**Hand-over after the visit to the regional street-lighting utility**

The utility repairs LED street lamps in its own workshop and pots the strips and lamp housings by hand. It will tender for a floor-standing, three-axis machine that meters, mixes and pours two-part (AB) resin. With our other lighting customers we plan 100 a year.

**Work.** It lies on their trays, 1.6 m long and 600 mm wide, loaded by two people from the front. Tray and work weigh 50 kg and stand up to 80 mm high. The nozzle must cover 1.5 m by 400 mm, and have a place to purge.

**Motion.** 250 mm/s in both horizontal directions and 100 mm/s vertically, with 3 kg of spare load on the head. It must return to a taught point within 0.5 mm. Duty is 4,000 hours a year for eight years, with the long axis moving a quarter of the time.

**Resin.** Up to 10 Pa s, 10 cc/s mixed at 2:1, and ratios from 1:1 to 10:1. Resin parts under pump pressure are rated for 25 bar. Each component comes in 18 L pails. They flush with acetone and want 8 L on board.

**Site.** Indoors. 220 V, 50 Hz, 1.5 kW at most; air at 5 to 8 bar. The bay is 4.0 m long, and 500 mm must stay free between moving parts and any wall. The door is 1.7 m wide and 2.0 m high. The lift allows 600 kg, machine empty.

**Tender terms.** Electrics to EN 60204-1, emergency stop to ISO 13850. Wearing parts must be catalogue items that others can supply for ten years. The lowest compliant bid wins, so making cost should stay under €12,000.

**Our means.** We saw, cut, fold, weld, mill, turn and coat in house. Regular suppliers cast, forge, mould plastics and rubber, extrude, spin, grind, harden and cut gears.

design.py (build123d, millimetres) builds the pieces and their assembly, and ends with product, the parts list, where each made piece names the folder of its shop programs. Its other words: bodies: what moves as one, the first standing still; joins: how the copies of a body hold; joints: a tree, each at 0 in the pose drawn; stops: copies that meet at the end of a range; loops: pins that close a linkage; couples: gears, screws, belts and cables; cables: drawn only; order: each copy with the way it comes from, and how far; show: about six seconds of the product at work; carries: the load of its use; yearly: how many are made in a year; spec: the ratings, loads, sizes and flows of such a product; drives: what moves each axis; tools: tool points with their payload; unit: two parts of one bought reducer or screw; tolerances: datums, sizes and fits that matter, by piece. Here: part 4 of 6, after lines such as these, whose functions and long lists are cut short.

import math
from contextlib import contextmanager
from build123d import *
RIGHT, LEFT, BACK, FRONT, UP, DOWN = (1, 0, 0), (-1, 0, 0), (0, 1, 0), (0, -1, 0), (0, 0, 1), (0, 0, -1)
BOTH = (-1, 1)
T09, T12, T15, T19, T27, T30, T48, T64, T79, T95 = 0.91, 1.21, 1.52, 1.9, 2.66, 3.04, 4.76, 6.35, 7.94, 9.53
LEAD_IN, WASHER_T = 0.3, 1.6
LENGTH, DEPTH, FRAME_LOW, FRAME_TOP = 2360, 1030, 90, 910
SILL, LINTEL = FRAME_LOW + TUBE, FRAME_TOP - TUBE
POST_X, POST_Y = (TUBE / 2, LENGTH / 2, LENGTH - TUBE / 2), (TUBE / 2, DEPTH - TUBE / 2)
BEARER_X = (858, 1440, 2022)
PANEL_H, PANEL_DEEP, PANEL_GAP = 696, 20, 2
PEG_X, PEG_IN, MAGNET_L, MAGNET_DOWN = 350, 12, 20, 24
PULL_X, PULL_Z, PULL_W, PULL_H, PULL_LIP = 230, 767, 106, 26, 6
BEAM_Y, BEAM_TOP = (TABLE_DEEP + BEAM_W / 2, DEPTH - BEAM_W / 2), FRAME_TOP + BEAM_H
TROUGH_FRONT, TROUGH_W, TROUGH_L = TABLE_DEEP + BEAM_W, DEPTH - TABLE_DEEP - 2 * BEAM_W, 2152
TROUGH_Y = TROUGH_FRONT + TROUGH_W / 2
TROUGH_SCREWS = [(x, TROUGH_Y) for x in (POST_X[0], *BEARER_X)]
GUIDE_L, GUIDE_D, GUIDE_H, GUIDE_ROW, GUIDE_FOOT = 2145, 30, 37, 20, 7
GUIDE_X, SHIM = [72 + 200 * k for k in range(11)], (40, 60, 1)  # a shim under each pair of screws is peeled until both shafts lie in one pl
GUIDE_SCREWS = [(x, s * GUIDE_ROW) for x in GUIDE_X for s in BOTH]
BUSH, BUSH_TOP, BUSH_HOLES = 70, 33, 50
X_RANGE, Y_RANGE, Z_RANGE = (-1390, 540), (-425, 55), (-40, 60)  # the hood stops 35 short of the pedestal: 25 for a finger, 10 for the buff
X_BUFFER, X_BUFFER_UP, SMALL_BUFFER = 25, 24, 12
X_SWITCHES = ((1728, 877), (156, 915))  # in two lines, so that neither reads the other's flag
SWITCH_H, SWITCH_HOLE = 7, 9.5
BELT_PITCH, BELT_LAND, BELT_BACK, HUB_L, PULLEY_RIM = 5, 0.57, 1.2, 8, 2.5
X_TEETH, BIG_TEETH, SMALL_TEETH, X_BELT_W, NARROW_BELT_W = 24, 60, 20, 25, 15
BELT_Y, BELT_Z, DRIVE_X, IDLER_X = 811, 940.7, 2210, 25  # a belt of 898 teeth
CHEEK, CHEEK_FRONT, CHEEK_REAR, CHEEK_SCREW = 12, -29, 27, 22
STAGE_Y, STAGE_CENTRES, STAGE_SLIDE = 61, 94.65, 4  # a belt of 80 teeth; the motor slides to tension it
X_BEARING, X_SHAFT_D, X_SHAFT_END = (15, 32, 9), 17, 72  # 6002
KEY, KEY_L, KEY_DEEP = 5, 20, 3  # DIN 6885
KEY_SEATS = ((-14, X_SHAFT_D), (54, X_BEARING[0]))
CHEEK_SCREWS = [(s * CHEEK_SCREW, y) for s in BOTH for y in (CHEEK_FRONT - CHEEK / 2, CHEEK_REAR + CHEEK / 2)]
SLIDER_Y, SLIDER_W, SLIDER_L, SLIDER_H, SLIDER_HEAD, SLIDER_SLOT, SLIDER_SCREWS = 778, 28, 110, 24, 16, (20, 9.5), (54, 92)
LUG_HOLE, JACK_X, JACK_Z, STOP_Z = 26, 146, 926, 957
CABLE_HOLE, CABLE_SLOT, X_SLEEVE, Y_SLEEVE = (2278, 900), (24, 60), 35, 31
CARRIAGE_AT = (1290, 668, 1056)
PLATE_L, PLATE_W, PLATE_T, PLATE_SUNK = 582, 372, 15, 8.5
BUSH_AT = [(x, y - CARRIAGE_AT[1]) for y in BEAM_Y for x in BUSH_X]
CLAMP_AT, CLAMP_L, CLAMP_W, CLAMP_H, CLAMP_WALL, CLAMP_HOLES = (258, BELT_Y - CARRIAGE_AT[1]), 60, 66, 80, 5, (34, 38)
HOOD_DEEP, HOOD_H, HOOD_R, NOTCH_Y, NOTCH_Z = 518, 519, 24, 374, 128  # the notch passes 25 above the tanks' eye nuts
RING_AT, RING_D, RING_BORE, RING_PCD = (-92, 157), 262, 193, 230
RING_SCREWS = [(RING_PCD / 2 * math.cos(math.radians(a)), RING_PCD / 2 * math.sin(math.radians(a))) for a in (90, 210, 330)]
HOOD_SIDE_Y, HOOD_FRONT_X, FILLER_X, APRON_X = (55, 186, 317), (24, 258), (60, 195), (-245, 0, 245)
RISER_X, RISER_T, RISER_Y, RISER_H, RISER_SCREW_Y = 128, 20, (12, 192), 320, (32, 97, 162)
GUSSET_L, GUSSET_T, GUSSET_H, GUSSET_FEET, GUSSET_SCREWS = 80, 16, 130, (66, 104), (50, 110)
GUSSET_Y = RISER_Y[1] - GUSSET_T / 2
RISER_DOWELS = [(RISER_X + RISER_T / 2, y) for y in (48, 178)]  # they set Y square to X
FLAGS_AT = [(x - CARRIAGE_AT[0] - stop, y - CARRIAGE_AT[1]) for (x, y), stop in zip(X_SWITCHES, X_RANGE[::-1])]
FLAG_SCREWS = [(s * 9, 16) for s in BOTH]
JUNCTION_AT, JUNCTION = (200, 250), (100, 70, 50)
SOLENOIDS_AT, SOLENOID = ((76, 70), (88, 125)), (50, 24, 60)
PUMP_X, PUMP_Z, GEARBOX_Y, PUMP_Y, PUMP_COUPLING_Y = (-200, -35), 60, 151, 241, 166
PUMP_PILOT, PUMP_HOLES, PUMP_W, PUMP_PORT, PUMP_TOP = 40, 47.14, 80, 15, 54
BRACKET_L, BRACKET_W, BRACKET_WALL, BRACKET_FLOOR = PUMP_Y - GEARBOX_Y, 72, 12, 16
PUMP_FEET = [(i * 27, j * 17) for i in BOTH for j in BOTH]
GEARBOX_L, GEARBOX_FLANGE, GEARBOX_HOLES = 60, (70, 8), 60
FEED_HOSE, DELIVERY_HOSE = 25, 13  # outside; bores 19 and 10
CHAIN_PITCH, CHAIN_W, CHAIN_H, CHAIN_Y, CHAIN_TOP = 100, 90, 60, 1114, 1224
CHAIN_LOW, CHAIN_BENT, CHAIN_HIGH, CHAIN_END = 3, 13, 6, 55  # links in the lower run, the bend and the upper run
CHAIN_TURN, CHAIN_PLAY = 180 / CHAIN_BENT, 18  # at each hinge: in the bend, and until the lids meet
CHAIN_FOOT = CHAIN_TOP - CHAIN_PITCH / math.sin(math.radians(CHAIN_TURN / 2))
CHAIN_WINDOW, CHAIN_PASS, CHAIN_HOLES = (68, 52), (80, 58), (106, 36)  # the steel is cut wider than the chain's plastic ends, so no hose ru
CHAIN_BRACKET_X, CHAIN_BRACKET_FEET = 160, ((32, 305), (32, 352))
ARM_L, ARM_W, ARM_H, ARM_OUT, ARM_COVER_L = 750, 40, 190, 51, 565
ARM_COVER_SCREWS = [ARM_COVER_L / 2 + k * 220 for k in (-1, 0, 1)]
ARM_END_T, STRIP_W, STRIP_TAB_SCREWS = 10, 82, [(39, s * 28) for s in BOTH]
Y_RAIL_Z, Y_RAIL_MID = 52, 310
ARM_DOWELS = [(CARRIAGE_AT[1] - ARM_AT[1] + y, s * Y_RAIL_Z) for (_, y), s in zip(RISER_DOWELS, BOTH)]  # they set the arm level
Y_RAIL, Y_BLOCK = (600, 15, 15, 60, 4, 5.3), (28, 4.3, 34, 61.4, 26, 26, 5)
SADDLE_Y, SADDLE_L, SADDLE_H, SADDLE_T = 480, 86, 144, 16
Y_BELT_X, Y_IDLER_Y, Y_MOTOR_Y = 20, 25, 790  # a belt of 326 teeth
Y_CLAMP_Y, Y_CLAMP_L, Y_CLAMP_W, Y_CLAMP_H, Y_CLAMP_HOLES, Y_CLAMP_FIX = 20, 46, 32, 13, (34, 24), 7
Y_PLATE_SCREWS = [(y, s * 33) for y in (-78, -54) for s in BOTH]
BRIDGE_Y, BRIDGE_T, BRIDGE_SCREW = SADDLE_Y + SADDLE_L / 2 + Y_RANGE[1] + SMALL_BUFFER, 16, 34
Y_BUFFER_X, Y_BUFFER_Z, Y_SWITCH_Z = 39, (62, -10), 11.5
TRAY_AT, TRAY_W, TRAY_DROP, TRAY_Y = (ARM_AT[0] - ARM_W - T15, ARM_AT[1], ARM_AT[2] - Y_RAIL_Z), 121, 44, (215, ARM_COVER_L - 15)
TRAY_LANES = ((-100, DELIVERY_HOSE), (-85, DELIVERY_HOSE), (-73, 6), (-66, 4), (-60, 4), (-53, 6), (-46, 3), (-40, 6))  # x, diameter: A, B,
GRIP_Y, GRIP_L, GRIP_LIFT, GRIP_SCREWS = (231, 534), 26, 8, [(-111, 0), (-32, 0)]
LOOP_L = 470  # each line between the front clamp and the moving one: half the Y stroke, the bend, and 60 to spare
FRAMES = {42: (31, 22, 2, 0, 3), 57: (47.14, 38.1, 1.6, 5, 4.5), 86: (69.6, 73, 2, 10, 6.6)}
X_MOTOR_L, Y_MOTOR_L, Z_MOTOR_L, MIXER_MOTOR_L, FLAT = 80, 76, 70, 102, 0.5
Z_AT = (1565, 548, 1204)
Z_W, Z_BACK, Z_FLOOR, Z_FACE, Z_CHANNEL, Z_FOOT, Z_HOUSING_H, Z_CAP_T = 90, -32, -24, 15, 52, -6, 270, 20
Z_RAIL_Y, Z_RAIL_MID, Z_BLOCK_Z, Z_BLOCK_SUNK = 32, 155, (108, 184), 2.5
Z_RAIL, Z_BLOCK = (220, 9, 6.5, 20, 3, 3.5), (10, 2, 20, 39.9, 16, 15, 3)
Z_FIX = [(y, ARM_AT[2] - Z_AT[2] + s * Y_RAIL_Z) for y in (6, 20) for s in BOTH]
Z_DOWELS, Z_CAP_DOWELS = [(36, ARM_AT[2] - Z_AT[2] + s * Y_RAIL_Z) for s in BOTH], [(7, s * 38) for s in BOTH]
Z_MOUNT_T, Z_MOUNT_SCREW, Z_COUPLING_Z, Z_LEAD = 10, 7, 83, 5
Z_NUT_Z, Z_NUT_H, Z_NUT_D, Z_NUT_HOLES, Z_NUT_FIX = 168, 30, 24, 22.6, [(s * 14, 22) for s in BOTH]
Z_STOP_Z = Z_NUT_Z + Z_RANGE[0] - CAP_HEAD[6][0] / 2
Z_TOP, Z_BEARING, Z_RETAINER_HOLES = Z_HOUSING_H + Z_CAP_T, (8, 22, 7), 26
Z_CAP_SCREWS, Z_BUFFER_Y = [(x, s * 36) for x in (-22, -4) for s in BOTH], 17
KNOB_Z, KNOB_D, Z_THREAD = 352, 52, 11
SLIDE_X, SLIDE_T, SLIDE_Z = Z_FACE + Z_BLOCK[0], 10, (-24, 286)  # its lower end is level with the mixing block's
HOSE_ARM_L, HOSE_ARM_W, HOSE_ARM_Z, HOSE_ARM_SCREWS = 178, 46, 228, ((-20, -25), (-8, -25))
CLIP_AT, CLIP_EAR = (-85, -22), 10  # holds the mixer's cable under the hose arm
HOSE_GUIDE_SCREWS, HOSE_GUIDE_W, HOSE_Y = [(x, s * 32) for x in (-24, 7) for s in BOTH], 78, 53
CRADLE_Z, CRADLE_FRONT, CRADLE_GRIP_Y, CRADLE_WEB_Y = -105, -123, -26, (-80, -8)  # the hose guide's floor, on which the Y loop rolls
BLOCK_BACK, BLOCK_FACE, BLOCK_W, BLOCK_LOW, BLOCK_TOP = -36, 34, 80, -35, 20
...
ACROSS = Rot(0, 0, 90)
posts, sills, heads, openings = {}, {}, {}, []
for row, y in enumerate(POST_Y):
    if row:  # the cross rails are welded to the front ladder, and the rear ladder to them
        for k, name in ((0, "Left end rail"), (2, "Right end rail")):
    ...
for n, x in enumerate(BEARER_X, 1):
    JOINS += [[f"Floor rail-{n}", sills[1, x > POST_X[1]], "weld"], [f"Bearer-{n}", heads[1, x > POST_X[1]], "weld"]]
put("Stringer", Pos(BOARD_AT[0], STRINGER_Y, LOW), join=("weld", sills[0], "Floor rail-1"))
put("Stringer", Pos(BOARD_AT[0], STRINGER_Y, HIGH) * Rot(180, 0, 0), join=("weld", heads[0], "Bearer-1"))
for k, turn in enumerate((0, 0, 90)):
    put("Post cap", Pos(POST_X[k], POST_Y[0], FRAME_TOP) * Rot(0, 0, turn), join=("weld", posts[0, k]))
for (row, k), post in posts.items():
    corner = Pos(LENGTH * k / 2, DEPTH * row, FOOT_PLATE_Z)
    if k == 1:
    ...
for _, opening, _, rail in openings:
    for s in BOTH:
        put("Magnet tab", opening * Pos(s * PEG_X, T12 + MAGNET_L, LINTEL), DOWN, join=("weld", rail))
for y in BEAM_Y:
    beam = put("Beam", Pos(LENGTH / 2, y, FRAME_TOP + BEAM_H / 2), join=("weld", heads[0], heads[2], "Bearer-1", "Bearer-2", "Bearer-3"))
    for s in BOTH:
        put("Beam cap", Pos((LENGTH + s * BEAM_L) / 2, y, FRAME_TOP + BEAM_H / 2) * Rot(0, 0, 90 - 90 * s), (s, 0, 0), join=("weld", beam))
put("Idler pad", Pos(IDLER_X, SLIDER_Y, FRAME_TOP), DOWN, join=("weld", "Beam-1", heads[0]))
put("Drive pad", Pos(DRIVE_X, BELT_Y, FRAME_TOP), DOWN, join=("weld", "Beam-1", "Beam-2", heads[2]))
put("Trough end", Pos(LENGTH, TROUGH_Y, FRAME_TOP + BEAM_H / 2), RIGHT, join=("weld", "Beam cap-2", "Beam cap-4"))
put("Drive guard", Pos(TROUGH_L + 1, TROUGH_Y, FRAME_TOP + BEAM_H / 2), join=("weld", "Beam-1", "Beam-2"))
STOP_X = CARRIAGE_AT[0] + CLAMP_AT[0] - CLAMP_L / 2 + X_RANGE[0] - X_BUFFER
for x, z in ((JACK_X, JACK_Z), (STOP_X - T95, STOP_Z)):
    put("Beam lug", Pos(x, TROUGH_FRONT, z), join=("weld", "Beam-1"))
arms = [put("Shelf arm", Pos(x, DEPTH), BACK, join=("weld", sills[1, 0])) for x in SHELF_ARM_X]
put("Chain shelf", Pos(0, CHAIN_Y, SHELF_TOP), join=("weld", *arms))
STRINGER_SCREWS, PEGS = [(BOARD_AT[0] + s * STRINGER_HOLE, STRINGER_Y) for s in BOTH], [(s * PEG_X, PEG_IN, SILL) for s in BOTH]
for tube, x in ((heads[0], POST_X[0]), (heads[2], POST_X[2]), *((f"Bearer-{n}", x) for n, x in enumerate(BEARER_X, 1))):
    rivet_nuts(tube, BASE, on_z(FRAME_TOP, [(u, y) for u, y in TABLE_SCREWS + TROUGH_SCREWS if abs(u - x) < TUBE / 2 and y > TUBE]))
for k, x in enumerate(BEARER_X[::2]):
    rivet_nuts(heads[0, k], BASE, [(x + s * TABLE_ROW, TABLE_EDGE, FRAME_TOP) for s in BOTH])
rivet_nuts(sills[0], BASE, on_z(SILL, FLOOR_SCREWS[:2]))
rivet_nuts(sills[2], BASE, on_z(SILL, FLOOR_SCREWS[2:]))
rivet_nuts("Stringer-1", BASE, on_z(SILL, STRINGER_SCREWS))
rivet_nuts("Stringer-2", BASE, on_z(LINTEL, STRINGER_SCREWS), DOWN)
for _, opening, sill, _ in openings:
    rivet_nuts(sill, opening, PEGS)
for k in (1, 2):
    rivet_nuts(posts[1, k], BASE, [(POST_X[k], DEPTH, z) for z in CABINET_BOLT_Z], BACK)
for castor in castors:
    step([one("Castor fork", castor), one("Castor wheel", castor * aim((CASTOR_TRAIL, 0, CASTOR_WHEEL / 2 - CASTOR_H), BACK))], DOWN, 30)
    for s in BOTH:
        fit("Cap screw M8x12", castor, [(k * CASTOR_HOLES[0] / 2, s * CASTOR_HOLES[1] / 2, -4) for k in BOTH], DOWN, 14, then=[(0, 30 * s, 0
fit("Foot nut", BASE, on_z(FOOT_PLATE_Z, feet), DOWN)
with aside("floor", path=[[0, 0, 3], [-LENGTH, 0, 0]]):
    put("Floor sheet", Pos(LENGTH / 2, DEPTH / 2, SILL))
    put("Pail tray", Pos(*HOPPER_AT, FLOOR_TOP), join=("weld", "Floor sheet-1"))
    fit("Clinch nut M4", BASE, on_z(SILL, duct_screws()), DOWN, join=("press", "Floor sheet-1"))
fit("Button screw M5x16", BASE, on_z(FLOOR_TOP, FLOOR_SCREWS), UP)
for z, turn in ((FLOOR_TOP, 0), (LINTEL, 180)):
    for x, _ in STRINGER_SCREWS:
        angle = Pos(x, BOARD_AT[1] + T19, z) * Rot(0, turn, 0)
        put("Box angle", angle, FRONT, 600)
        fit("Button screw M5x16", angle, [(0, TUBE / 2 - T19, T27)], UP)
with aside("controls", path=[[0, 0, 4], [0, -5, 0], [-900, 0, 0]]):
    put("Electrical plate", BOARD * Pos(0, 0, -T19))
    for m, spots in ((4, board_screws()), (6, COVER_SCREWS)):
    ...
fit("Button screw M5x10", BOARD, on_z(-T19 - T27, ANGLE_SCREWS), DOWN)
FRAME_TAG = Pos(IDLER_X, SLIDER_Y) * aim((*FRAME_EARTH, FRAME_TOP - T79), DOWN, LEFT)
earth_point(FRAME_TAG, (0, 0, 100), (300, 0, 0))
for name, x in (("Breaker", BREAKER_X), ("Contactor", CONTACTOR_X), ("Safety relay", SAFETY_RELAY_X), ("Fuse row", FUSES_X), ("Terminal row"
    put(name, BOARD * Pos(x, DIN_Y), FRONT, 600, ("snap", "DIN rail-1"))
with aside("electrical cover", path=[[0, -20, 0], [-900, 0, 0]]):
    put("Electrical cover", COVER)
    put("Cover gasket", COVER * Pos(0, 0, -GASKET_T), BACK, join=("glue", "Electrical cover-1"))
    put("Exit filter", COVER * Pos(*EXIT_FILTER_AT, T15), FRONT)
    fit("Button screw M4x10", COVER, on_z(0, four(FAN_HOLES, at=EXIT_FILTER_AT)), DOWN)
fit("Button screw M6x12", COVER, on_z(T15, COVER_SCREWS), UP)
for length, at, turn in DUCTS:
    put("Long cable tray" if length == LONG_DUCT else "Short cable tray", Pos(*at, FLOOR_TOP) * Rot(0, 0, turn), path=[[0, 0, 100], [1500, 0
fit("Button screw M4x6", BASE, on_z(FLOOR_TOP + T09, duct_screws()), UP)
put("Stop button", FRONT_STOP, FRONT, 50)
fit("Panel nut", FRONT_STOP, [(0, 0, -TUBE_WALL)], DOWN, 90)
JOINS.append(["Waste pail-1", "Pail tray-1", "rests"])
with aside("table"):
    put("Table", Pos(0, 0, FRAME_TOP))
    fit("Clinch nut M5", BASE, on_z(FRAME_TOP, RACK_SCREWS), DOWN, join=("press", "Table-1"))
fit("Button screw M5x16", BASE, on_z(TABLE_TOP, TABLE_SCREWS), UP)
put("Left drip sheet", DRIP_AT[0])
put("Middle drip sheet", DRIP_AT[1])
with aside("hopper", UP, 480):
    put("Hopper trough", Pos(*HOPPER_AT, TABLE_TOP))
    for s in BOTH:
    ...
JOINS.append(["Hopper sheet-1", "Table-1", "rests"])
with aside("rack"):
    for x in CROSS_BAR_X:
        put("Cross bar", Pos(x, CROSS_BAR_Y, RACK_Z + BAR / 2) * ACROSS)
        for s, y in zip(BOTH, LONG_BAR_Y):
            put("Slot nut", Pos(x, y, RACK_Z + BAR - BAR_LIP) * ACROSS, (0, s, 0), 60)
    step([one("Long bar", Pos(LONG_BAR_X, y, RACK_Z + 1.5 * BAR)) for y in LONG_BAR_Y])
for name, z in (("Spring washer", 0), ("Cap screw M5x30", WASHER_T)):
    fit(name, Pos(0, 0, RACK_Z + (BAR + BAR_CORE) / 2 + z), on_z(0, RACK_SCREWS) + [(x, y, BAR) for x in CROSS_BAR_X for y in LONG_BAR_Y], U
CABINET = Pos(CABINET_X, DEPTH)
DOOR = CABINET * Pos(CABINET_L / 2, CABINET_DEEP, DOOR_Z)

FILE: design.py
with aside("cabinet", BACK):
    put("Cabinet wall", CABINET)
    fit("Clinch nut M4", DOOR, on_y(-T15, DOOR_SCREWS + DOOR_STUDS), FRONT, join=("press", "Cabinet wall-1"))
    fit("Clinch nut M5", BASE, on_x(CABINET_X + T15, four(*CHAIN_HOLES, at=(CHAIN_Y, CHAIN_FOOT))), RIGHT, join=("press", "Cabinet wall-1"))
    fit("Clinch nut M4", CABINET, on_x(0, wall_screws()), LEFT, join=("press", "Cabinet wall-1"))
    put("Cabinet floor", CABINET * Pos(0, 0, FRAME_LOW), DOWN, 60, ("weld", "Cabinet wall-1"))
    with aside("cabinet top"):
        put("Cabinet top", CABINET * Pos(0, 0, CABINET_TOP), join=("weld", "Cabinet wall-1"))
        for at, pattern in zip((*RESIN_AT, SOLVENT_AT), (RESIN_COLLAR_SCREWS, RESIN_COLLAR_SCREWS, SOLVENT_COLLAR_SCREWS)):
            fit("Clinch nut M6", BASE, on_z(CABINET_TOP - T27, four(*pattern, at=at)), DOWN, join=("press", "Cabinet top-1"))
fit("Button screw M5x16", BASE, [(x, DEPTH + T15, z) for x in POST_X[1:] for z in CABINET_BOLT_Z], BACK)
CABINET_TAG, AIR_UNIT = CABINET * aim((T15, *CABINET_EARTH), RIGHT, UP), CABINET * aim((T15, *AIR_UNIT_AT), RIGHT, BACK)
earth_point(CABINET_TAG)
for name, nut, at in (("Mains inlet", "Panel nut", INLET_AT), ("Main switch", "Switch block", ISOLATOR_AT)):
    panel_unit(name, nut, CABINET * aim((0, *at), LEFT, BACK), (0, 0, -160), (0, 60, 0), (300, 0, 0))
for name, size, at in (("Switch cover", SWITCH_COVER, SWITCH_COVER_AT), ("Dump valve", SOLENOID, DUMP_VALVE_AT)):
    eared(name, CABINET * aim((T15, *at), RIGHT, UP), size, (0, 0), path=[[200, 0, 0], [0, 0, -100], [0, 400, 0]])
put("Air unit", AIR_UNIT, path=[[200, 0, 0], [0, 400, 0]])
fit("Button screw M5x10", CABINET, [(0, AIR_UNIT_AT[0] + s * AIR_UNIT_SCREW, AIR_UNIT_AT[1]) for s in BOTH], LEFT)


def hand_valve(kind, name, place, way):
    pair = unit(f"{kind} valve", f"{kind} lever", place, name, way, 40)
    hinge(name, place, BACK, range=[0, 90], holds_by=pair)


def tank(name, kind, at, size, angle, fill, ports, pattern, hose):
    """Builds a tank into the cabinet, and gives the ends of its outlet hose, sensor lead and air tube."""
    d, length, height = size
    top = Pos(*at, CABINET_TOP + T30 + height)
    bottom, sensor = top * aim((0, 0, -length - DISH_H[d]), DOWN, LEFT), top * aim((0, -d / 2, SENSOR_UP - length), FRONT)
    bolts = [top * Rot(0, 0, angle + 90 * k) * Pos(d / 2, 0) for k in range(4)]
    inlet, air, outlet = top * air_port(d), air_hole(d), OUTLET_L + DRAIN_VALVE[1]
    with aside(f"tank {name}", UP, 620):
        shell = put(f"{kind} shell", top)
        dish = put(f"{kind} dish", top * Pos(0, 0, -length - DISH_H[d]), DOWN, join=("weld", shell))
        put("Outlet nipple", bottom, DOWN, join=("weld", dish))
        put("Tank boss", sensor, FRONT, join=("weld", shell))
        collar = put(f"{kind} collar", top * Pos(0, 0, -height - T30), join=("weld", shell))
        put("Tank boss", inlet, heading(inlet), join=("weld", shell))
        rim = put(f"{kind} rim", top, join=("weld", shell))
        for bolt in bolts:
            for s in BOTH:
                put(f"{kind} lug", bolt * Pos(0, s * (LUG_GAP + T48) / 2), heading(bolt, RIGHT), join=("weld", shell, rim, collar))
    fit("Button screw M6x12", top, on_z(-height, four(*pattern)), UP)
    put("Grommet", top * Pos(*air, -height - T30), UP, 20, ("snap", "Cabinet top-1"))
    hand_valve("Drain", f"drain {name}", bottom * Pos(0, 0, OUTLET_L + DRAIN_VALVE[1] / 2), DOWN)
    if kind == "Resin":
        put("Strainer", bottom * Pos(0, 0, outlet), path=[[0, 0, -80], [0, 300, 0]])
        outlet += STRAINER_L
    fit(f"Tank fitting {hose}", bottom, [(0, 0, outlet)], UP, then=[(100, 0, 0), (0, 300, 0)])
    fit("Level sensor", sensor, [(0, 0, TANK_BOSS[2])], UP)
    put(f"{kind} seal", top * Pos(0, 0, -0.4 * RIM_CORD))
    with aside(f"lid {name}"):
        lid = put(f"{kind} lid", top)
        put("Lid nipple", top * Pos(*fill, T95), join=("weld", lid))
    for bolt in bolts:
        pin = bolt * aim((BOLT_OUT, -LUG_GAP / 2 - T48, BOLT_PIN_Z), BACK, RIGHT)
        put("Swing bolt", bolt * Pos(BOLT_OUT, 0, BOLT_PIN_Z), heading(bolt, RIGHT), 30)
        held = put("Hinge pin", pin, heading(pin, DOWN), 35)
        put("Pin clip", pin * Pos(0, 0, LUG_GAP + 2 * T48 + 0.32), heading(bolt, RIGHT), 25, ("snap", held))
        put("Eye nut", bolt * Pos(BOLT_OUT, 0, T95), UP, 30)
    cross = inlet * Pos(0, 0, TANK_BOSS[2] + CROSS_AXIS)
    valve, elbow = cross * aim((0, CROSS_ARM + VENT_VALVE[1] / 2, 0), BACK, LEFT), cross * aim((0, CROSS_ARM + VENT_VALVE[1], 0), BACK, RIGHT)
    put("Air cross", inlet * Pos(0, 0, TANK_BOSS[2]), heading(inlet), 20)
    fit("Relief valve", cross, [(0, -CROSS_ARM, 0)], FRONT, 15, then=[(-150, 0, 0)])  # no valve lies between the tank and its relief valve or gauge
    hand_valve("Vent", f"vent {name}", valve, heading(valve))
    put("Tank air elbow", elbow, path=[heading(elbow, (0, 0, 10)), [0, 0, 150]])
    fit("Tank gauge", cross, [(0, 0, CROSS_ARM)], UP, 15, then=[(-150, 0, 0)])
    fit("Lid plug", top, on_z(T95, ports), UP)
    hand_valve("Fill", f"fill {name}", top * Pos(*fill, T95 + NIPPLE_L + FILL_VALVE[1] / 2), UP)
    funnel = top * Pos(*fill, T95 + NIPPLE_L + FILL_VALVE[1] + NECK_L)
    with aside(f"funnel {name}"):
        bowl = put("Funnel", funnel)
        put("Funnel neck", funnel * Rot(180, 0, 0), DOWN, join=("weld", bowl))
    rise, reach = fitting_reach(6)
    return point(bottom, (0, 0, outlet + fitting_reach(hose)[1])), point(sensor, (0, 0, TANK_BOSS[2] + 20)), point(elbow, (reach, 0, rise))


TANKS = [tank(name, "Resin", at, RESIN_TANK, RESIN_BOLT_ANGLE, RESIN_FILL, RESIN_PORTS, RESIN_COLLAR_SCREWS, FEED_HOSE) for name, at in zip("AB", RESIN_AT)]
TANKS.append(tank("solvent", "Solvent", SOLVENT_AT, SOLVENT_TANK, SOLVENT_BOLT_ANGLE, SOLVENT_FILL, SOLVENT_PORTS, SOLVENT_COLLAR_SCREWS, 8))

# X guides, drive and idler
TROUGH_Z = FRAME_TOP + T15
with aside("trough", path=[[0, 0, 2], [-LENGTH, 0, 0]]):
    put("Trough sheet", Pos(0, TROUGH_Y, FRAME_TOP))
    fit("Clinch nut M3", BASE, [(x + s * SWITCH_HOLE, y, FRAME_TOP) for x, y in X_SWITCHES for s in BOTH], DOWN, join=("press", "Trough sheet-1"))
fit("Button screw M5x16", BASE, on_z(TROUGH_Z, TROUGH_SCREWS), UP)
for at in X_SWITCHES:
    home_switch(Pos(*at, TROUGH_Z))
for y in BEAM_Y:
    guide = Pos(0, y, BEAM_TOP + SHIM[2])
    step([one("Guide shim", Pos(x, y, BEAM_TOP)) for x in GUIDE_X])
    put("X guide", guide)
    fit("Cap screw M6x16", guide, on_z(GUIDE_FOOT, GUIDE_SCREWS), UP, 70)
    put("Guide stop", guide * Pos(GUIDE_L, 0, GUIDE_H), RIGHT)
    fit("Button screw M8x20", guide, [(GUIDE_L + T64, 0, GUIDE_H)], RIGHT)
    fit("X buffer", guide, [(GUIDE_L, 0, GUIDE_H + X_BUFFER_UP)], LEFT)
slide("X", "carriage", [CARRIAGE_AT[0], BEAM_Y[0], BEAM_TOP + GUIDE_H], RIGHT, X_RANGE)

put("Oval grommet", Pos(*CABLE_HOLE, FRAME_TOP), join=("snap", "Drive pad-1"))
X_SHAFT = X_DRIVE * aim((0, 0, 0), BACK, RIGHT)
X_MOTOR = X_DRIVE * aim((0, CHEEK_REAR, STAGE_CENTRES), BACK, RIGHT)


def keyed_pulley(name, z, belt, key_seat, way):
    with on("X pulley"):
        put("Key", X_SHAFT * Pos(key_seat[1] / 2 - KEY_DEEP, 0, key_seat[0]), RIGHT, 20)
        put(name, X_SHAFT * Pos(0, 0, z), way)
        set_screw(X_SHAFT, key_seat[1] / 2 + KEY - KEY_DEEP, z + hub_screw_z(belt))


with aside("X drive", UP, 200):
    step([one("Drive shaft", X_SHAFT, "X pulley")])
    keyed_pulley("Drive pulley", 0, X_BELT_W, KEY_SEATS[0], FRONT)
    bearing("X bearing", X_SHAFT * Pos(0, 0, CHEEK_FRONT - X_BEARING[2]), "X pulley", FRONT, "Drive shaft-1")
    bearing("X bearing", X_SHAFT * Pos(0, 0, CHEEK_REAR), "X pulley", BACK, "Drive shaft-1")
    put("Front cheek", X_DRIVE * Pos(0, CHEEK_FRONT) * Rot(0, 0, 180), FRONT)
    put("Motor cheek", X_DRIVE * Pos(0, CHEEK_REAR), BACK)
    keyed_pulley("Large pulley", STAGE_Y, NARROW_BELT_W, KEY_SEATS[1], BACK)
    unit("X motor", "X motor shaft", X_MOTOR, "X motor", FRONT)
    fit("Cap screw M6x30", X_MOTOR, on_z(-FRAMES[86][3], four(FRAMES[86][0])), DOWN, 100)
    fit("Flange nut", X_MOTOR, on_z(CHEEK, four(FRAMES[86][0])), UP)
    with on("X motor"):
        put("Motor pulley", X_MOTOR * Pos(0, 0, STAGE_Y - CHEEK_REAR), BACK)
        set_screw(X_MOTOR, 7 - FLAT, STAGE_Y - CHEEK_REAR + hub_screw_z(NARROW_BELT_W))
    put("Stage belt", X_DRIVE * aim((0, STAGE_Y, 0), BACK, UP), in_place="wound")  # hooked over the motor pulley, then slid onto the plain large one
fit("Cap screw M6x20", X_DRIVE, on_z(FRAME_TOP - T79 - BELT_Z, CHEEK_SCREWS), DOWN, 150, then=[(300, 0, 0)])
X_IDLER, SLIDER = aim((IDLER_X, BELT_Y, BELT_Z), BACK, RIGHT), Pos(IDLER_X, SLIDER_Y, TROUGH_Z)
with aside("X idler", path=[[0, 0, 2], [-150, 0, 0]]):
    put("Idler slider", SLIDER)
    step([one("X idler bearing", X_IDLER * Pos(0, 0, SLIDER_Y + SLIDER_W / 2 - BELT_Y)), one("X idler", X_IDLER, "X idler")], BACK)
    fit("Cap screw M8x55", X_IDLER, [(0, 0, SLIDER_Y + SLIDER_W / 2 - BELT_Y + X_SLEEVE)], UP, 70)
fit("Washer M8", SLIDER, [(x, 0, SLIDER_H) for x in SLIDER_SCREWS], UP)
fit("Cap screw M8x35", SLIDER, [(x, 0, SLIDER_H + WASHER_T) for x in SLIDER_SCREWS], UP, 50)
fit("Nut M6", BASE, [(JACK_X + T95, TROUGH_FRONT + LUG_HOLE, JACK_Z)], RIGHT)
fit("Hex bolt M6x35", BASE, [(IDLER_X + SLIDER_L + 35, TROUGH_FRONT + LUG_HOLE, JACK_Z)], RIGHT, 50)  # threaded to its head; it jacks the belt tight
fit("X buffer", BASE, [(STOP_X, TROUGH_FRONT + LUG_HOLE, STOP_Z)], RIGHT)  # it covers a screw of the slider, and goes in after it
for name, place in (("X pulley", X_SHAFT), ("X motor", X_MOTOR), ("X idler", X_IDLER)):
    hinge(name, place)
CLAMP = CARRIAGE * Pos(*CLAMP_AT)
put("X belt", X_IDLER, in_place="wound")  # an open length, threaded through the guard; its ends meet under the clamp; drawn endless

# Carriage, pumps and arm
PUMP_PORTS = []

with on("carriage"):
    with aside("carriage", LEFT, 1650):  # the bushes are set true on the guides with the bare plate, which slides off again to take the riser; one step
        put("Carriage plate", CARRIAGE)
        for at in BUSH_AT:
            put("X bush", CARRIAGE * Pos(*at, -PLATE_T - BUSH_TOP), DOWN)
            fit("Cap screw M8x20", CARRIAGE, on_z(-PLATE_SUNK, four(BUSH_HOLES, at=at)), UP)
        dowels("Carriage plate-1", CARRIAGE, on_z(0, RISER_DOWELS), UP)
        put("Riser", CARRIAGE * Pos(RISER_X, 0))
        put("Gusset", CARRIAGE * Pos(RISER_X, GUSSET_Y))
        fit("Cap screw M8x30", CARRIAGE, on_z(-PLATE_T, riser_feet()), DOWN)
        fit("Cap screw M6x35", CARRIAGE, [(RISER_X + RISER_T, GUSSET_Y, z) for z in GUSSET_SCREWS], RIGHT)
        for at in FLAGS_AT:
            put("Home flag", CARRIAGE * Pos(*at, -PLATE_T), DOWN)
            fit("Button screw M4x10", CARRIAGE, on_z(-PLATE_T - T15, shifted(FLAG_SCREWS, at)), DOWN)
    put("Belt spacer", CLAMP * Pos(0, 0, -PLATE_T - CLAMP_H / 2), RIGHT)
    put("X clamp plate", CLAMP * Pos(0, 0, -PLATE_T - CLAMP_H - BELT_BACK - BELT_LAND), path=[[0, 0, -8], [100, 0, 0], [0, 55, 0], [0, 0, 150]])
    fit("Cap screw M6x110", CLAMP, on_z(0, four(*CLAMP_HOLES)), UP, 120)
    for name, x in zip(("pump A", "pump B"), PUMP_X):
        bracket, coupling = CARRIAGE * Pos(x, GEARBOX_Y + BRACKET_L / 2), CARRIAGE * aim((x, PUMP_COUPLING_Y, PUMP_Z), BACK, UP)
        pump, gearbox = CARRIAGE * aim((x, PUMP_Y, PUMP_Z), FRONT, UP), CARRIAGE * aim((x, GEARBOX_Y, PUMP_Z), BACK, UP)
        with aside(name):
            put("Pump bracket", bracket)
            unit("Gear pump", "Gear pump shaft", pump, name, BACK)
            fit("Cap screw M5x20", pump, on_z(BRACKET_WALL, four(PUMP_HOLES)), UP, 30, then=[(150, 0, 0)])
            step([one("Pump coupling", coupling, name)], FRONT, 80)
            unit("Pump motor", "Pump motor shaft", gearbox, name, FRONT)
            fit("Cap screw M5x20", gearbox, on_z(-GEARBOX_FLANGE[1], four(GEARBOX_HOLES)), DOWN, 160)
            fit("Pressure switch", pump, [(PUMP_TOP, 0, -PUMP_PORT)], RIGHT)
        fit("Cap screw M6x30", bracket, on_z(BRACKET_FLOOR, PUMP_FEET), UP, 120)
        with on(name):
            set_screw(coupling, 7 - FLAT, 8)
            set_screw(coupling, 6 - FLAT, 32)
        hinge(name, coupling)
        for s, hose in ((-1, FEED_HOSE), (1, DELIVERY_HOSE)):
            elbow = CARRIAGE * aim((x + s * PUMP_W / 2, PUMP_Y + PUMP_PORT, PUMP_Z), (s, 0, 0), UP)
            put(f"Pump elbow {hose}", elbow, path=[[10 * s, 0, 0], [0, 0, 100]])
            PUMP_PORTS.append(point(elbow, (fitting_reach(hose)[1], 0, fitting_reach(hose)[0])))
    eared("Junction box", CARRIAGE, JUNCTION, JUNCTION_AT)
    eared("Dispense solenoid", CARRIAGE, SOLENOID, SOLENOIDS_AT[0])
    eared("Flush solenoid", CARRIAGE, SOLENOID, SOLENOIDS_AT[1])
    put("Hood apron", CARRIAGE * Pos(0, PLATE_W))
    fit("Button screw M4x10", CARRIAGE, [(x, PLATE_W + T12, -PLATE_T / 2) for x in APRON_X], BACK, 15)
    put("Chain bracket", CARRIAGE * Pos(CHAIN_BRACKET_X, 0))
    fit("Cap screw M6x16", CARRIAGE * Pos(CHAIN_BRACKET_X, 0), on_z(T48, CHAIN_BRACKET_FEET), UP)

    Y_IDLER, Y_MOTOR = ARM * aim((Y_BELT_X, Y_IDLER_Y, 0), RIGHT, BACK), ARM * aim((0, Y_MOTOR_Y, 0), RIGHT, UP)
    SADDLE, BRIDGE = ARM * Pos(Y_BLOCK[0], SADDLE_Y), ARM * Pos(0, BRIDGE_Y)
    dowels("Riser-1", ARM, on_x(-ARM_W, ARM_DOWELS), RIGHT)
    put("Arm beam", ARM, RIGHT)
    fit("Cap screw M6x35", CARRIAGE, on_x(RISER_X, riser_screws()), LEFT)
    for s in BOTH:
        rail = ARM * aim((0, Y_RAIL_MID, s * Y_RAIL_Z), RIGHT, BACK)
        put("Y rail", rail, RIGHT)
        fit("Cap screw M4x20", rail, [(x, 0, Y_RAIL[2] - Y_RAIL[5]) for x in rail_holes(Y_RAIL)], UP)
        step([one("Y block", rail * Pos(SADDLE_Y - Y_RAIL_MID, 0), "saddle")], FRONT, 550)
    with aside("Y drive", BACK):
        unit("Y motor", "Y motor shaft", Y_MOTOR, "Y pulley")
        with on("Y pulley"):
            put("Y pulley", Y_MOTOR * Pos(0, 0, Y_BELT_X), RIGHT)
            set_screw(Y_MOTOR, 7 - FLAT, Y_BELT_X + hub_screw_z(NARROW_BELT_W))
        put("Y motor plate", ARM * Pos(0, Y_MOTOR_Y), RIGHT)
        fit("Cap screw M5x16", Y_MOTOR, on_z(-GEARBOX_FLANGE[1], four(GEARBOX_HOLES)), DOWN, 160)
    fit("Cap screw M5x16", ARM * Pos(0, Y_MOTOR_Y), on_x(T48, Y_PLATE_SCREWS), RIGHT)
    step([one("Y idler bearing", Y_IDLER * Pos(0, 0, -Y_BELT_X)), one("Y idler", Y_IDLER, "Y idler")], RIGHT)
    fit("Button screw M6x40", ARM, [(Y_SLEEVE, Y_IDLER_Y, 0)], RIGHT, 50)
    Y_CLAMP = ARM * Pos(Y_BELT_X, SADDLE_Y + Y_CLAMP_Y, pitch_radius(SMALL_TEETH) + BELT_BACK)
    step([one("Y clamp plate", Y_CLAMP * Pos(0, 0, -BELT_BACK - BELT_LAND) * ACROSS, "saddle")], RIGHT)
    put("Y belt", Y_IDLER, in_place="wound")
    with on("saddle"):
        put("Y belt block", Y_CLAMP, RIGHT)
        fit("Button screw M4x20", Y_CLAMP, on_z(-BELT_BACK - BELT_LAND - 6, four(*Y_CLAMP_HOLES[::-1])), DOWN, 22)
        put("Saddle", SADDLE, RIGHT)
        fit("Cap screw M4x16", SADDLE, on_x(SADDLE_T - 4.5, saddle_block_screws()), RIGHT)
        fit("Cap screw M4x10", SADDLE, on_x(SADDLE_T - 4.5, saddle_clamp_screws()), RIGHT)
    with aside("bridge", RIGHT):
        put("Arm bridge", BRIDGE)
        fit("Small buffer", BRIDGE, [(Y_BUFFER_X, 0, Y_BUFFER_Z[1])], FRONT)
        home_switch(BRIDGE * aim((Y_BUFFER_X, 0, Y_SWITCH_Z), FRONT, UP))
    with aside("arm front", RIGHT):
        put("Arm end plate", ARM)
        put("Arm strip", ARM, BACK)
        fit("Button screw M4x10", ARM, on_y(T19, STRIP_TAB_SCREWS), BACK)
        fit("Small buffer", ARM, [(Y_BUFFER_X, 0, Y_BUFFER_Z[0])], BACK)
    fit("Cap screw M6x16", ARM, [(-ARM_W / 2, 6 - ARM_END_T, s * Y_RAIL_Z) for s in BOTH], FRONT)
    fit("Cap screw M5x60", BRIDGE, [(ARM_OUT, BRIDGE_T / 2, s * BRIDGE_SCREW) for s in BOTH], RIGHT, 70)
    put("Arm cover", ARM)
    put("Arm cover", ARM * Pos(0, ARM_COVER_L) * Rot(180, 0, 0), DOWN, 70)
    put("Hose tray", Pos(*TRAY_AT), LEFT)
    fit("Button screw M4x10", ARM, [(-ARM_W - T15 * (2 if s < 0 and k else 1), y, s * Y_RAIL_Z) for s in BOTH for k, y in enumerate(ARM_COVER_SCREWS)], LEFT)
    for y in GRIP_Y:
        for half in ("Hose clamp bed", "Hose clamp"):
            put(half, Pos(*TRAY_AT) * Pos(0, y, T15 - TRAY_DROP), path=[[0, 0, 20], [-100, 0, 0]])
        fit("Button screw M4x20", Pos(*TRAY_AT) * Pos(0, y), on_z(-TRAY_DROP, GRIP_SCREWS), DOWN)
    hinge("Y pulley", Y_MOTOR)
    hinge("Y idler", Y_IDLER)
    slide("Y", "saddle", point(ARM, (Y_RAIL[2], SADDLE_Y, Y_RAIL_Z)), BACK, Y_RANGE)

# Z axis
with on("saddle"):
    dowels("Saddle-1", SADDLE, on_saddle(Z_DOWELS), RIGHT)
    with aside("Z housing", RIGHT):
        put("Z housing", Z_AXIS)
        put("Z motor mount", Z_AXIS * Pos(0, 0, Z_MOTOR_L), RIGHT)
        fit("Cap screw M4x10", Z_AXIS, on_x(Z_BACK + 4.5, z_mount_screws()), LEFT)
        z_stop, = fit("Cap screw M6x8", Z_AXIS, [(Z_FLOOR, 0, Z_STOP_Z)], RIGHT)
        put("Hose arm", Z_AXIS * Pos(Z_BACK, 0, HOSE_ARM_Z), LEFT)
        fit("Button screw M4x12", Z_AXIS * Pos(Z_BACK, 0, HOSE_ARM_Z), on_x(-T48, HOSE_ARM_SCREWS), LEFT)
        CLIP = Z_AXIS * Pos(Z_BACK, 0, HOSE_ARM_Z) * aim((*CLIP_AT, -T48), DOWN, LEFT)
        put("Cable clip", CLIP, DOWN, 30)
        fit("Button screw M4x6", CLIP, [(0, CLIP_EAR, 1.5)], UP)
        dowels("Z housing-1", Z_AXIS, on_z(Z_HOUSING_H, Z_CAP_DOWELS), UP)
        for s in BOTH:
            rail = Z_AXIS * aim((Z_FACE, s * Z_RAIL_Y, Z_RAIL_MID), RIGHT, UP)
            put("Z rail", rail, RIGHT)
            fit("Cap screw M3x8", rail, [(x, 0, Z_RAIL[2] - Z_RAIL[5]) for x in rail_holes(Z_RAIL)], UP)
            step([one("Z block", rail * Pos(z - Z_RAIL_MID, 0), "head") for z in Z_BLOCK_Z], UP, 200)
    fit("Cap screw M5x16", Z_AXIS, on_x(Z_FLOOR - 4, Z_FIX), RIGHT, 60)
    unit("Z motor", "Z motor shaft", Z_AXIS * Pos(0, 0, Z_MOTOR_L), "Z screw", DOWN, 110)
    fit("Cap screw M3x16", Z_AXIS, on_z(Z_MOTOR_L + Z_MOUNT_T, four(FRAMES[42][0])), UP, 220)
    CRADLE = Pos(TRAY_AT[0], Z_AT[1] + CRADLE_GRIP_Y, Z_AT[2] + CRADLE_Z)
    with aside("hose guide", DOWN, 40):
        put("Hose guide", Z_AXIS)
        put("Hose clamp bed", CRADLE, FRONT)
        put("Hose clamp", CRADLE)
        fit("Button screw M4x20", CRADLE, on_z(-T48, GRIP_SCREWS), DOWN)
    fit("Button screw M4x12", Z_AXIS, on_z(Z_FOOT - T48, HOSE_GUIDE_SCREWS), DOWN)
    step([one("Z coupling", Z_AXIS * Pos(0, 0, Z_COUPLING_Z), "Z screw")], UP, 220)
    with aside("Z screw", UP, 220), on("head"):
        step([one("Ball screw", Z_AXIS, "Z screw"), one("Ball nut", Z_AXIS * Pos(0, 0, Z_NUT_Z))])
        put("Z nut block", Z_AXIS * Pos(0, 0, Z_NUT_Z), UP, 220)
        fit("Cap screw M4x20", Z_AXIS, on_z(Z_NUT_Z - 10, four(Z_NUT_HOLES)), DOWN)
    Z_CAP = Z_AXIS * Pos(0, 0, Z_TOP)
    with aside("Z cap"):
        put("Z cap", Z_CAP)
        fit("Small buffer", Z_CAP, [(0, -Z_BUFFER_Y, -Z_CAP_T)], DOWN)
        home_switch(Z_CAP * aim((0, Z_BUFFER_Y, -Z_CAP_T), DOWN, RIGHT))
    fit("Cap screw M5x25", Z_CAP, on_z(-5, Z_CAP_SCREWS), UP)
    for k in (2, 1):
        bearing("Z bearing", Z_CAP * Pos(0, 0, -k * Z_BEARING[2]), "Z screw", UP)
    step([one("Lock nut", Z_CAP, "Z screw")])
    put("Z retainer", Z_CAP)
    fit("Cap screw M3x8", Z_CAP, on_z(T30, four(Z_RETAINER_HOLES)), UP)
    with on("Z screw"):
        set_screw(Z_AXIS, 2.5 - FLAT, Z_COUPLING_Z + 5)
        set_screw(Z_AXIS, 4 - FLAT, Z_COUPLING_Z + 20)
        put("Round knob", Z_AXIS * Pos(0, 0, KNOB_Z))
        set_screw(Z_AXIS, 3 - FLAT, KNOB_Z + 7)
    hinge("Z screw", Z_CAP)
    slide("Z", "head", point(Z_AXIS, (Z_FACE + Z_RAIL[2], -Z_RAIL_Y, Z_RAIL_MID)), UP, Z_RANGE)

# Mixing head
with on("head"):
    with aside("mixing head", RIGHT):
        put("Mixing block", HEAD)
        for s in BOTH:
            fit("Port plug", HEAD, [(0, s * BLOCK_W / 2, 0)], (0, s, 0))  # closes the cross drilling
        put("Shaft seal", HEAD * Pos(0, 0, CHAMBER_ROOF), DOWN, join=("press", "Mixing block-1"))
        fit("Back-up ring", HEAD, on_x(BLOCK_FACE - BACK_UP[2], valve_axes()), RIGHT)
        with aside("mixer spindle"):
            step([one("Mixer shaft", HEAD, "mixer")])
            for k in (0, 1):
                bearing("Mixer bearing", HEAD * Pos(0, 0, MIXER_BEARING_Z + k * MIXER_BEARING[2]), "mixer", UP)
            put("Bearing plate", HEAD * Pos(0, 0, BLOCK_TOP))
        fit("Cap screw M5x25", HEAD, [(s * BEARING_PLATE_SCREW, 0, BLOCK_TOP + BEARING_PLATE_T - 5) for s in BOTH], UP)
        fit("Motor post", HEAD, on_z(BLOCK_TOP + BEARING_PLATE_T, four(FRAMES[57][0])), UP)
        step([one("Spacer sleeve", HEAD * Pos(0, 0, MIXER_BEARING_Z + 2 * MIXER_BEARING[2]), "mixer")])
        step([one("Mixer coupling", HEAD * Pos(0, 0, MIXER_COUPLING_Z), "mixer")])
        with aside("valve body", RIGHT):
            put("Valve body", HEAD * Pos(BLOCK_FACE, 0))
            fit("Rod seal", HEAD, on_x(BLOCK_FACE + ROD_SEAL[2], valve_axes()), LEFT)
            fit("Face seal", HEAD, on_x(BLOCK_FACE + 0.4 * FACE_SEAL[1], valve_axes()), LEFT)
            fit("Rod seal", HEAD, on_x(BLOCK_FACE + VALVE_T - ROD_SEAL[2], valve_axes()), RIGHT)
        put("Valve lantern", HEAD * Pos(BLOCK_FACE + VALVE_T, 0), RIGHT)
        fit("Cap screw M5x60", HEAD, on_x(CYLINDER_X - 5.5, VALVE_SCREWS), RIGHT, 80)
        for name, s, fitting in (("valve A", -1, "Air elbow"), ("valve B", 1, "Air tee")):
            cylinder = HEAD * aim((CYLINDER_X, s * VALVE_Y, 0), RIGHT, UP)
            with aside(name, RIGHT):
                unit("Air cylinder", "Cylinder rod", cylinder, name)
                step([one("Valve rod", cylinder * Pos(0, 0, BLOCK_FACE - CYLINDER_X), name)], LEFT)
                step([one(fitting, cylinder * aim((CYLINDER / 2, 0, z), RIGHT, FRONT)) for z in (CYLINDER_PORT, CYLINDER_L - CYLINDER_PORT)])
            slide(name, name, point(cylinder), LEFT, (0, VALVE_STROKE))
        fit("Cap screw M4x55", HEAD, on_x(CYLINDER_X + CYLINDER_L, CYLINDER_SCREWS), RIGHT, 90)
        fit("Resin fitting", HEAD, [(BLOCK_FACE + VALVE_INLET, s * VALVE_Y, -VALVE_H / 2) for s in BOTH], DOWN)
        fit("Flush check valve", HEAD, [(0, FLUSH_Y, BLOCK_LOW)], DOWN)
        put("Z slide", Z_AXIS * Pos(SLIDE_X, 0), LEFT)
        fit("Button screw M5x20", HEAD, on_x(BLOCK_BACK - SLIDE_T, BLOCK_FIX), LEFT)
    fit("Cap screw M3x10", Z_AXIS, on_x(SLIDE_X + SLIDE_T - Z_BLOCK_SUNK, z_block_screws()), RIGHT, 15)
    fit("Cap screw M5x16", Z_AXIS, on_x(SLIDE_X + SLIDE_T - 5, shifted(Z_NUT_FIX, (0, Z_NUT_Z))), RIGHT)
    MIXER_MOTOR = HEAD * aim((0, 0, MIXER_MOTOR_Z), DOWN, RIGHT)
    unit("Mixer motor", "Mixer motor shaft", MIXER_MOTOR, "mixer")
    fit("Cap screw M4x10", MIXER_MOTOR, on_z(-FRAMES[57][3], four(FRAMES[57][0])), DOWN, 120)  # tightened once the coupling has centred the motor
    with on("mixer"):
        set_screw(HEAD, 3 - FLAT, MIXER_COUPLING_Z + 5)
        set_screw(HEAD, 4 - FLAT, MIXER_COUPLING_Z + 20)
    with aside("mixer tube", path=[[0, 0, -40], [0, -100, 0]]):  # the element is screwed on first, and the tube pushed up over it; one step
        step([one("Mixer tube", HEAD * Pos(0, 0, TUBE_SEAT)), one("Mixer element", HEAD * Pos(0, 0, ELEMENT_Z), "mixer")])
        put("Mixer nut", HEAD * Pos(0, 0, TUBE_SEAT - 3), DOWN, 180)
        put("Tube seal", HEAD * Pos(0, 0, (TUBE_SEAT + CHAMBER_ROOF) / 2))
    put("Needle", HEAD * Pos(0, 0, TUBE_SEAT - MIXER_L), DOWN, 20)
    hinge("mixer", HEAD)

# Door and panels
fit("Keyhole stud", DOOR, on_y(0, DOOR_STUDS), BACK)
with aside("door", path=[[0, 0, DOOR_LIFT], [0, 150, 0]]):
    put("Cabinet door", DOOR)
    for s in BOTH:
        put("Recessed pull", DOOR * aim((s * PULL_X, T12, DOOR_PULL_Z), FRONT, LEFT), BACK, 30, ("snap", "Cabinet door-1"))
fit("Thumb screw", DOOR, on_y(T12, DOOR_SCREWS), BACK)
for n, (name, opening, sill, _) in enumerate(openings, 1):
    fit("Button screw M5x16", opening, PEGS, UP)
    magnets = fit("Pot magnet", opening, [(s * PEG_X, T12 + MAGNET_L, LINTEL - MAGNET_DOWN) for s in BOTH], FRONT)
    face = opening * aim((0, 0, SILL + PANEL_H / 2), BACK, RIGHT)
    out = [[0, 24, 0], [-1200, 0, 0]] if sill == sills[1, 0] else [heading(opening, (0, -80, 0))]  # the rear panel slides out before the chain
    with aside(f"panel {n}", path=[[0, 0, 3.2], *out]):
        sheet = put(name, face)
        for s in BOTH:
            put("Recessed pull", face * Pos(s * PULL_X, SILL + PANEL_H / 2 - PULL_Z), heading(opening, FRONT), 30, ("snap", sheet))
    JOINS += [[sheet, magnet, "magnet"] for magnet in magnets]

# Cable chain, from the cabinet round to the carriage
CHAIN_HEADINGS = [180] * CHAIN_LOW + [180 - CHAIN_TURN * (k + 0.5) for k in range(CHAIN_BENT)] + [0] * CHAIN_HIGH
LINKS, pin = [], Pos(CABINET_X - CHAIN_END, CHAIN_Y, CHAIN_FOOT)


def chain_bend(k, x):
    """The angle at the chain's hinge k with the carriage at x: the bend rolls along at half the carriage's speed.
    Near the left stop the upper run is used up, and the last link swings down on the pins of the chain's end."""
    along = k - 1 - CHAIN_LOW + x / (2 * CHAIN_PITCH)
    return CHAIN_TURN * max(0, min(along + 0.5, CHAIN_BENT) - max(along - 0.5, 0))


chain, fixed_end = [one("Chain end", pin)], pin
for k, angle in enumerate(CHAIN_HEADINGS, 1):
    LINKS.append(pin * Rot(0, -angle, 0))
    chain.append(one("Chain inner link" if k % 2 else "Chain outer link", LINKS[-1], f"link {k}"))
    hinge(f"link {k}", pin, BACK, f"link {k - 1}" if k > 1 else "frame", range=[s * CHAIN_PLAY - chain_bend(k, 0) for s in BOTH], limp=True)
    pin = Pos((LINKS[-1] * Pos(CHAIN_PITCH, 0)).position)
step(chain + [one("Chain end with pins", pin, "carriage")], LEFT, 400)
fit("Button screw M5x10", fixed_end, on_x(CHAIN_END - 5, four(*CHAIN_HOLES)), LEFT)

# Hood
with on("carriage"):
    fit("Button screw M5x16", pin, on_x(CHAIN_END + T48, four(*CHAIN_HOLES)), RIGHT)
    put("Hood filler", CARRIAGE, LEFT, 600)
    HATCH = CARRIAGE * Pos(*RING_AT, HOOD_H)
    with aside("hood", UP, 600):
        put("Hood wrap", CARRIAGE)
        fit("Clinch nut M4", HATCH, on_z(-T12, RING_SCREWS), DOWN, join=("press", "Hood wrap-1"))
        put("Hood front", CARRIAGE, FRONT, join=("weld", "Hood wrap-1"))
        put("Hood back", CARRIAGE * Pos(0, HOOD_DEEP), BACK, join=("weld", "Hood wrap-1"))
        put("Hatch disc", HATCH)
        put("Hatch ring", HATCH * Pos(0, 0, T12))
        fit("Button screw M4x10", HATCH, on_z(2 * T12, RING_SCREWS), UP)
    fit("Button screw M4x10", CARRIAGE, [(-PLATE_L / 2 - T12, y, -PLATE_T / 2) for y in HOOD_SIDE_Y], LEFT)
    fit("Button screw M4x10", CARRIAGE, [(x, -T12, -PLATE_T / 2) for x in HOOD_FRONT_X + FILLER_X], FRONT)

# Pedestal and operator box
fit("Pillar", BASE, on_z(BEAM_TOP, PILLARS), UP)
BEACON = Pos(*BEACON_AT, PEDESTAL_TOP)
with aside("pedestal"):
    put("Pedestal", Pos(*PEDESTAL_MID, PEDESTAL_TOP) * Rot(180, 0, 0))
    put("Socket plate", Pos(*MAST_AT, PEDESTAL_TOP - T30), DOWN, join=("weld", "Pedestal-1"))
    put("Mast socket", Pos(*MAST_AT, PEDESTAL_TOP), join=("weld", "Pedestal-1", "Socket plate-1"))
    step([one("Beacon", BEACON), one("Beacon lens", BEACON * Pos(0, 0, BEACON_H - 70))])
    fit("Panel nut", BEACON, [(0, 0, -T30)], DOWN, 130)
fit("Button screw M6x12", BASE, on_z(PEDESTAL_TOP, PILLARS), UP)
with aside("mast"):
    put("Mast", MAST)
    put("Box back", BOX_BACK, RIGHT, join=("weld", "Mast-1"))
for way in (LEFT, BACK):
    fit("Set screw M6x8", Pos(*MAST_AT, PEDESTAL_TOP + SOCKET_COLLAR / 2), [Vector(way) * (MAST_D / 2 + 8)], way, 20)
with aside("operator box", heading(BOX)):
    put("Box wrap", BOX)
    fit("Clinch nut M5", BOX, on_z(T15, four(*BOX_SCREWS)), UP, join=("press", "Box wrap-1"), then=[(0, 300, 0)])
    for s in BOTH:
        put("Box end", BOX * Pos(0, s * (BOX_H - T15) / 2), heading(BOX, (0, s, 0)), join=("weld", "Box wrap-1"))
    JOINS.append(unit("Touch screen", "Screen glass", BOX * Pos(*SCREEN_AT, BOX_DEEP), "frame", heading(BOX)) + ["glue"])
    fit("Button screw M4x6", BOX, on_z(BOX_DEEP - T15, four(*SCREEN_SCREWS, at=SCREEN_AT)), DOWN, 130)
    for name, at in zip(("Push button", "Push button", "Push button", "Stop button"), BUTTONS):
        panel_unit(name, "Panel nut", BOX * Pos(*at, BOX_DEEP), (-40, 0, 0), (0, 0, -120))
fit("Button screw M5x10", BOX, on_z(-T48, four(*BOX_SCREWS)), DOWN)


# ---------------------------------------------------------------- cables and hoses

CABLES = []
POWER, SIGNAL, EARTH, AIR, FLUID, BRAID = "black rubber", "grey plastic", "#9ab520 plastic", "#3070c8 plastic", "white plastic", "stainless steel"


def cable(d, finish, *runs):
    """Each run is a body and the corners of the way on it. Corners bend at three diameters, or at their fourth number; between runs it hangs free."""
    through = []
    for body, *corners in runs:
        bends = [0, *[c[3] if len(c) > 3 else 3.2 * d for c in corners[1:-1]], 0]
        for a, b, leave, enter in zip(corners, corners[1:], bends, bends[1:]):
            start, leg = Vector(*a[:3]), Vector(*b[:3]) - Vector(*a[:3])
            marks = (leave, leg.length - enter) if leg.length > leave + enter + 1 else (leg.length * leave / (leave + enter),)
            through += [[body, point(Pos(start + leg.normalized() * mark)), heading(BASE, leg.normalized())] for mark in marks]
    CABLES.append({"d": d, "finish": finish, "through": through})


def within(place, *corners):
    return [point(place, corner) for corner in corners]


def plate_wire(d, finish, height, start, end, lane=None):
    """On the electrical plate, from the edge of one unit to that of another."""
    corners = (start, (start[0], lane), (end[0], lane), end) if lane else (start, end)
    cable(d, finish, ("frame", *within(BOARD, *on_z(height, corners))))


def edge(size, at, side, along=0):
    """A point on a unit's upper (1) or lower (-1) edge."""
    return at[0] + along, at[1] + side * size[1] / 2


def to_gland(layer, level, start=None):
    """From a terminal down to the line of its hole in the gland plate."""
    (v, height), = shifted([gland_hole(layer, level)], GLAND_AT)
    u, top = start or edge(TERMINALS, TERMINALS_AT, -1, 100 - 40 * level - 12 * layer)
    return within(BOARD, (u, top, height), (u, v, height))


def trayed(layer, level, *after, start=None):
    """Through the gland plate and both short trays; the outer layers turn into the long one. after: further corners (x, y) at the same height."""
    terminal, (u, y, z) = to_gland(layer, level, start)
    side = gland_hole(layer, level)[1]
    return terminal, *on_z(z, [(u, y), (DUCT_X + side, y), (DUCT_X + side, CABLE_HOLE[1] - side), *after])


def rising(way, z):
    return *way, (*way[-1][:2], z)


def chained(d, finish, lane, below, above):
    """Through the chain; None in a corner stands for the lane's own y or z."""
    def filled(corners, z):
        return [(c[0], c[1] or CHAIN_Y + lane[0], c[2] or z) for c in corners]
    links = [(f"link {k}", *within(link, (0.3 * CHAIN_PITCH, *lane), (0.7 * CHAIN_PITCH, *lane))) for k, link in enumerate(LINKS, 1)]
    cable(d, finish, ("frame", *filled([*below, (CABINET_X - 30, None, None)], CHAIN_FOOT - lane[1])), *links,
          ("carriage", *filled([(CHAIN_OUT - 30, None, None), *above], CHAIN_TOP + lane[1])))


def along_tray(x, *before):
    """In the hood, then out beside the arm and along the tray to the middle of the Y travel."""
    return "carriage", *before, (x, before[-1][1], TRAY_RUN), (x, TRAY_END, TRAY_RUN)


def from_junction(x, y):
    return along_tray(x, (JUNCTION_SIDE, y, JUNCTION_TOP - 11), (x, y, JUNCTION_TOP - 11))


def looped(x, side):
    """The Y loop's bend, down (-1) or up (1) from the tray."""
    return "saddle", (x, LOOP_Y, TRAY_RUN), *[(x, LOOP_Y - LOOP_R, TRAY_RUN + side * z, LOOP_R) for z in (0, 2 * LOOP_R)]


def cradled(x, *after, bend=()):
    """The loop's bend and lower run: through the clamp on the hose guide's floor, and round to the right. after: further corners (x, z)."""
    y = GUIDE_RUN - (x - LANE_A)
    return *looped(x, -1), (x, y, CRADLE_RUN, *bend), *on_y(y, after)


CRADLE_RUN, GUIDE_RUN, PAST_SLIDE = Z_AT[2] + CRADLE_Z + GRIP_LIFT, Z_AT[1] + HOSE_Y, Z_AT[0] + SLIDE_X + SLIDE_T + 4
TRAY_RUN, TRAY_END = TRAY_AT[2] - TRAY_DROP + T15 + GRIP_LIFT, TRAY_AT[1] + TRAY_Y[0]
LOOP_R, LOOP_ENDS = (TRAY_RUN - CRADLE_RUN) / 2, [y - GRIP_L / 2 for y in (TRAY_AT[1] + GRIP_Y[0], Z_AT[1] + CRADLE_GRIP_Y)]
LOOP_Y = (sum(LOOP_ENDS) + math.pi * LOOP_R - LOOP_L) / 2
LANE_A, LANE_B, LANE_FLUSH, LANE_OPEN, LANE_SHUT, LANE_Z, LANE_SENSOR, LANE_MIXER = [TRAY_AT[0] + x for x, _ in TRAY_LANES]
CHAIN_OUT = CARRIAGE_AT[0] + CHAIN_BRACKET_X
BREAKER_AT, CONTACTOR_AT, RELAY_AT, FUSES_AT, TERMINALS_AT = [(x, DIN_Y) for x in (BREAKER_X, CONTACTOR_X, SAFETY_RELAY_X, FUSES_X, TERMINALS_X)]

# Mains and earth
cable(9, POWER, ("frame", *on_y(1330, [(1185, 733), (1232, 733), (1232, 858), (1201.5, 858)])))
cable(9, POWER, ("frame", *rising(trayed(0, 4, (1231.5, 1200), start=edge(BREAKER, BREAKER_AT, -1)), 885), (1231.5, 1318, 885), (1201.5, 1318, 885)))
cable(3, EARTH, ("frame", *rising(trayed(0, 1, (1211.5, 1190)), 723), (1211.5, 1326, 723), (1185, 1326, 723)))
cable(3, EARTH, ("frame", *within(BOARD, (250, -255, 8), (250, EARTH_AT[1], 3), (EARTH_AT[0] - 18, EARTH_AT[1], 3))))
cable(3, EARTH, ("frame", (1185, 1338, 728), (1203, 1338, 728), (1203, 1355, 771), *within(CABINET_TAG, (-44, 0, 3), (-18, 0, 3))))
for level, (finish, y, *end) in enumerate(((EARTH, SLIDER_Y, *within(FRAME_TAG, (-57, 0, 3), (-18, 0, 3))), (SIGNAL, X_SWITCHES[1][1], (*X_SWITCHES[1], TROUGH_Z)))):
    terminal, (u, v, z) = to_gland(1, level)  # the frame's earth and the left X sensor, along the bearer's underside
    x = BEARER_X[0] - 24 + 6 * level
    cable(3, finish, ("frame", terminal, (u, v, z), (x, v, z), *on_z(LINTEL - 2 - 4 * level, [(x, v), (x, y), (end[0][0], y)]), *end))

# On the electrical plate
plate_wire(5, POWER, 15, edge(BREAKER, BREAKER_AT, 1, 9), edge(CONTACTOR, CONTACTOR_AT, 1, -12), -165)
plate_wire(5, POWER, 22, edge(BREAKER, BREAKER_AT, 1, -9), edge(SUPPLY_24, SUPPLY_24_AT, -1, -52), -140)
plate_wire(5, POWER, 15, edge(CONTACTOR, CONTACTOR_AT, 1, 12), edge(SUPPLY_48, SUPPLY_48_AT, -1, -90), -120)
plate_wire(6, SIGNAL, 8, edge(CONTROLLER, CONTROLLER_AT, -1), edge(TERMINALS, TERMINALS_AT, 1, -85), -100)
plate_wire(3, POWER, 22, edge(SUPPLY_24, SUPPLY_24_AT, -1), edge(SAFETY_RELAY, RELAY_AT, 1), -150)
plate_wire(3, POWER, 22, edge(SUPPLY_24, SUPPLY_24_AT, -1, 40), edge(TERMINALS, TERMINALS_AT, 1, -105), -150)
plate_wire(3, POWER, 30, edge(SUPPLY_24, SUPPLY_24_AT, -1, -25), edge(CONTROLLER, CONTROLLER_AT, -1, 60), -85)
plate_wire(3, SIGNAL, 15, edge(SAFETY_RELAY, RELAY_AT, -1, -5), edge(CONTACTOR, CONTACTOR_AT, -1), -300)
plate_wire(3, SIGNAL, 8, edge(SAFETY_RELAY, RELAY_AT, -1, 5), edge(TERMINALS, TERMINALS_AT, -1, -105), -300)
plate_wire(4, POWER, 45, edge(SAFETY_RELAY, RELAY_AT, 1, 6), edge(TERMINALS, TERMINALS_AT, 1, -113), -160)  # switched 24 V for brake and valves
plate_wire(3, SIGNAL, 40, edge(SAFETY_RELAY, RELAY_AT, 1, -6), edge(CONTROLLER, CONTROLLER_AT, -1, 40), -112)  # tells the controller of a stop
plate_wire(8, POWER, 32, edge(SUPPLY_48, SUPPLY_48_AT, -1, -120), edge(FUSES, FUSES_AT, 1, 15), -130)
cable(3, POWER, ("frame", *within(BOARD, *on_z(40, [edge(TERMINALS, TERMINALS_AT, -1, FAN_POLE), (TERMINALS_X + FAN_POLE, -330), (FAN_AT[0] + FAN / 2, -330)]))))  # 24 V for the fan
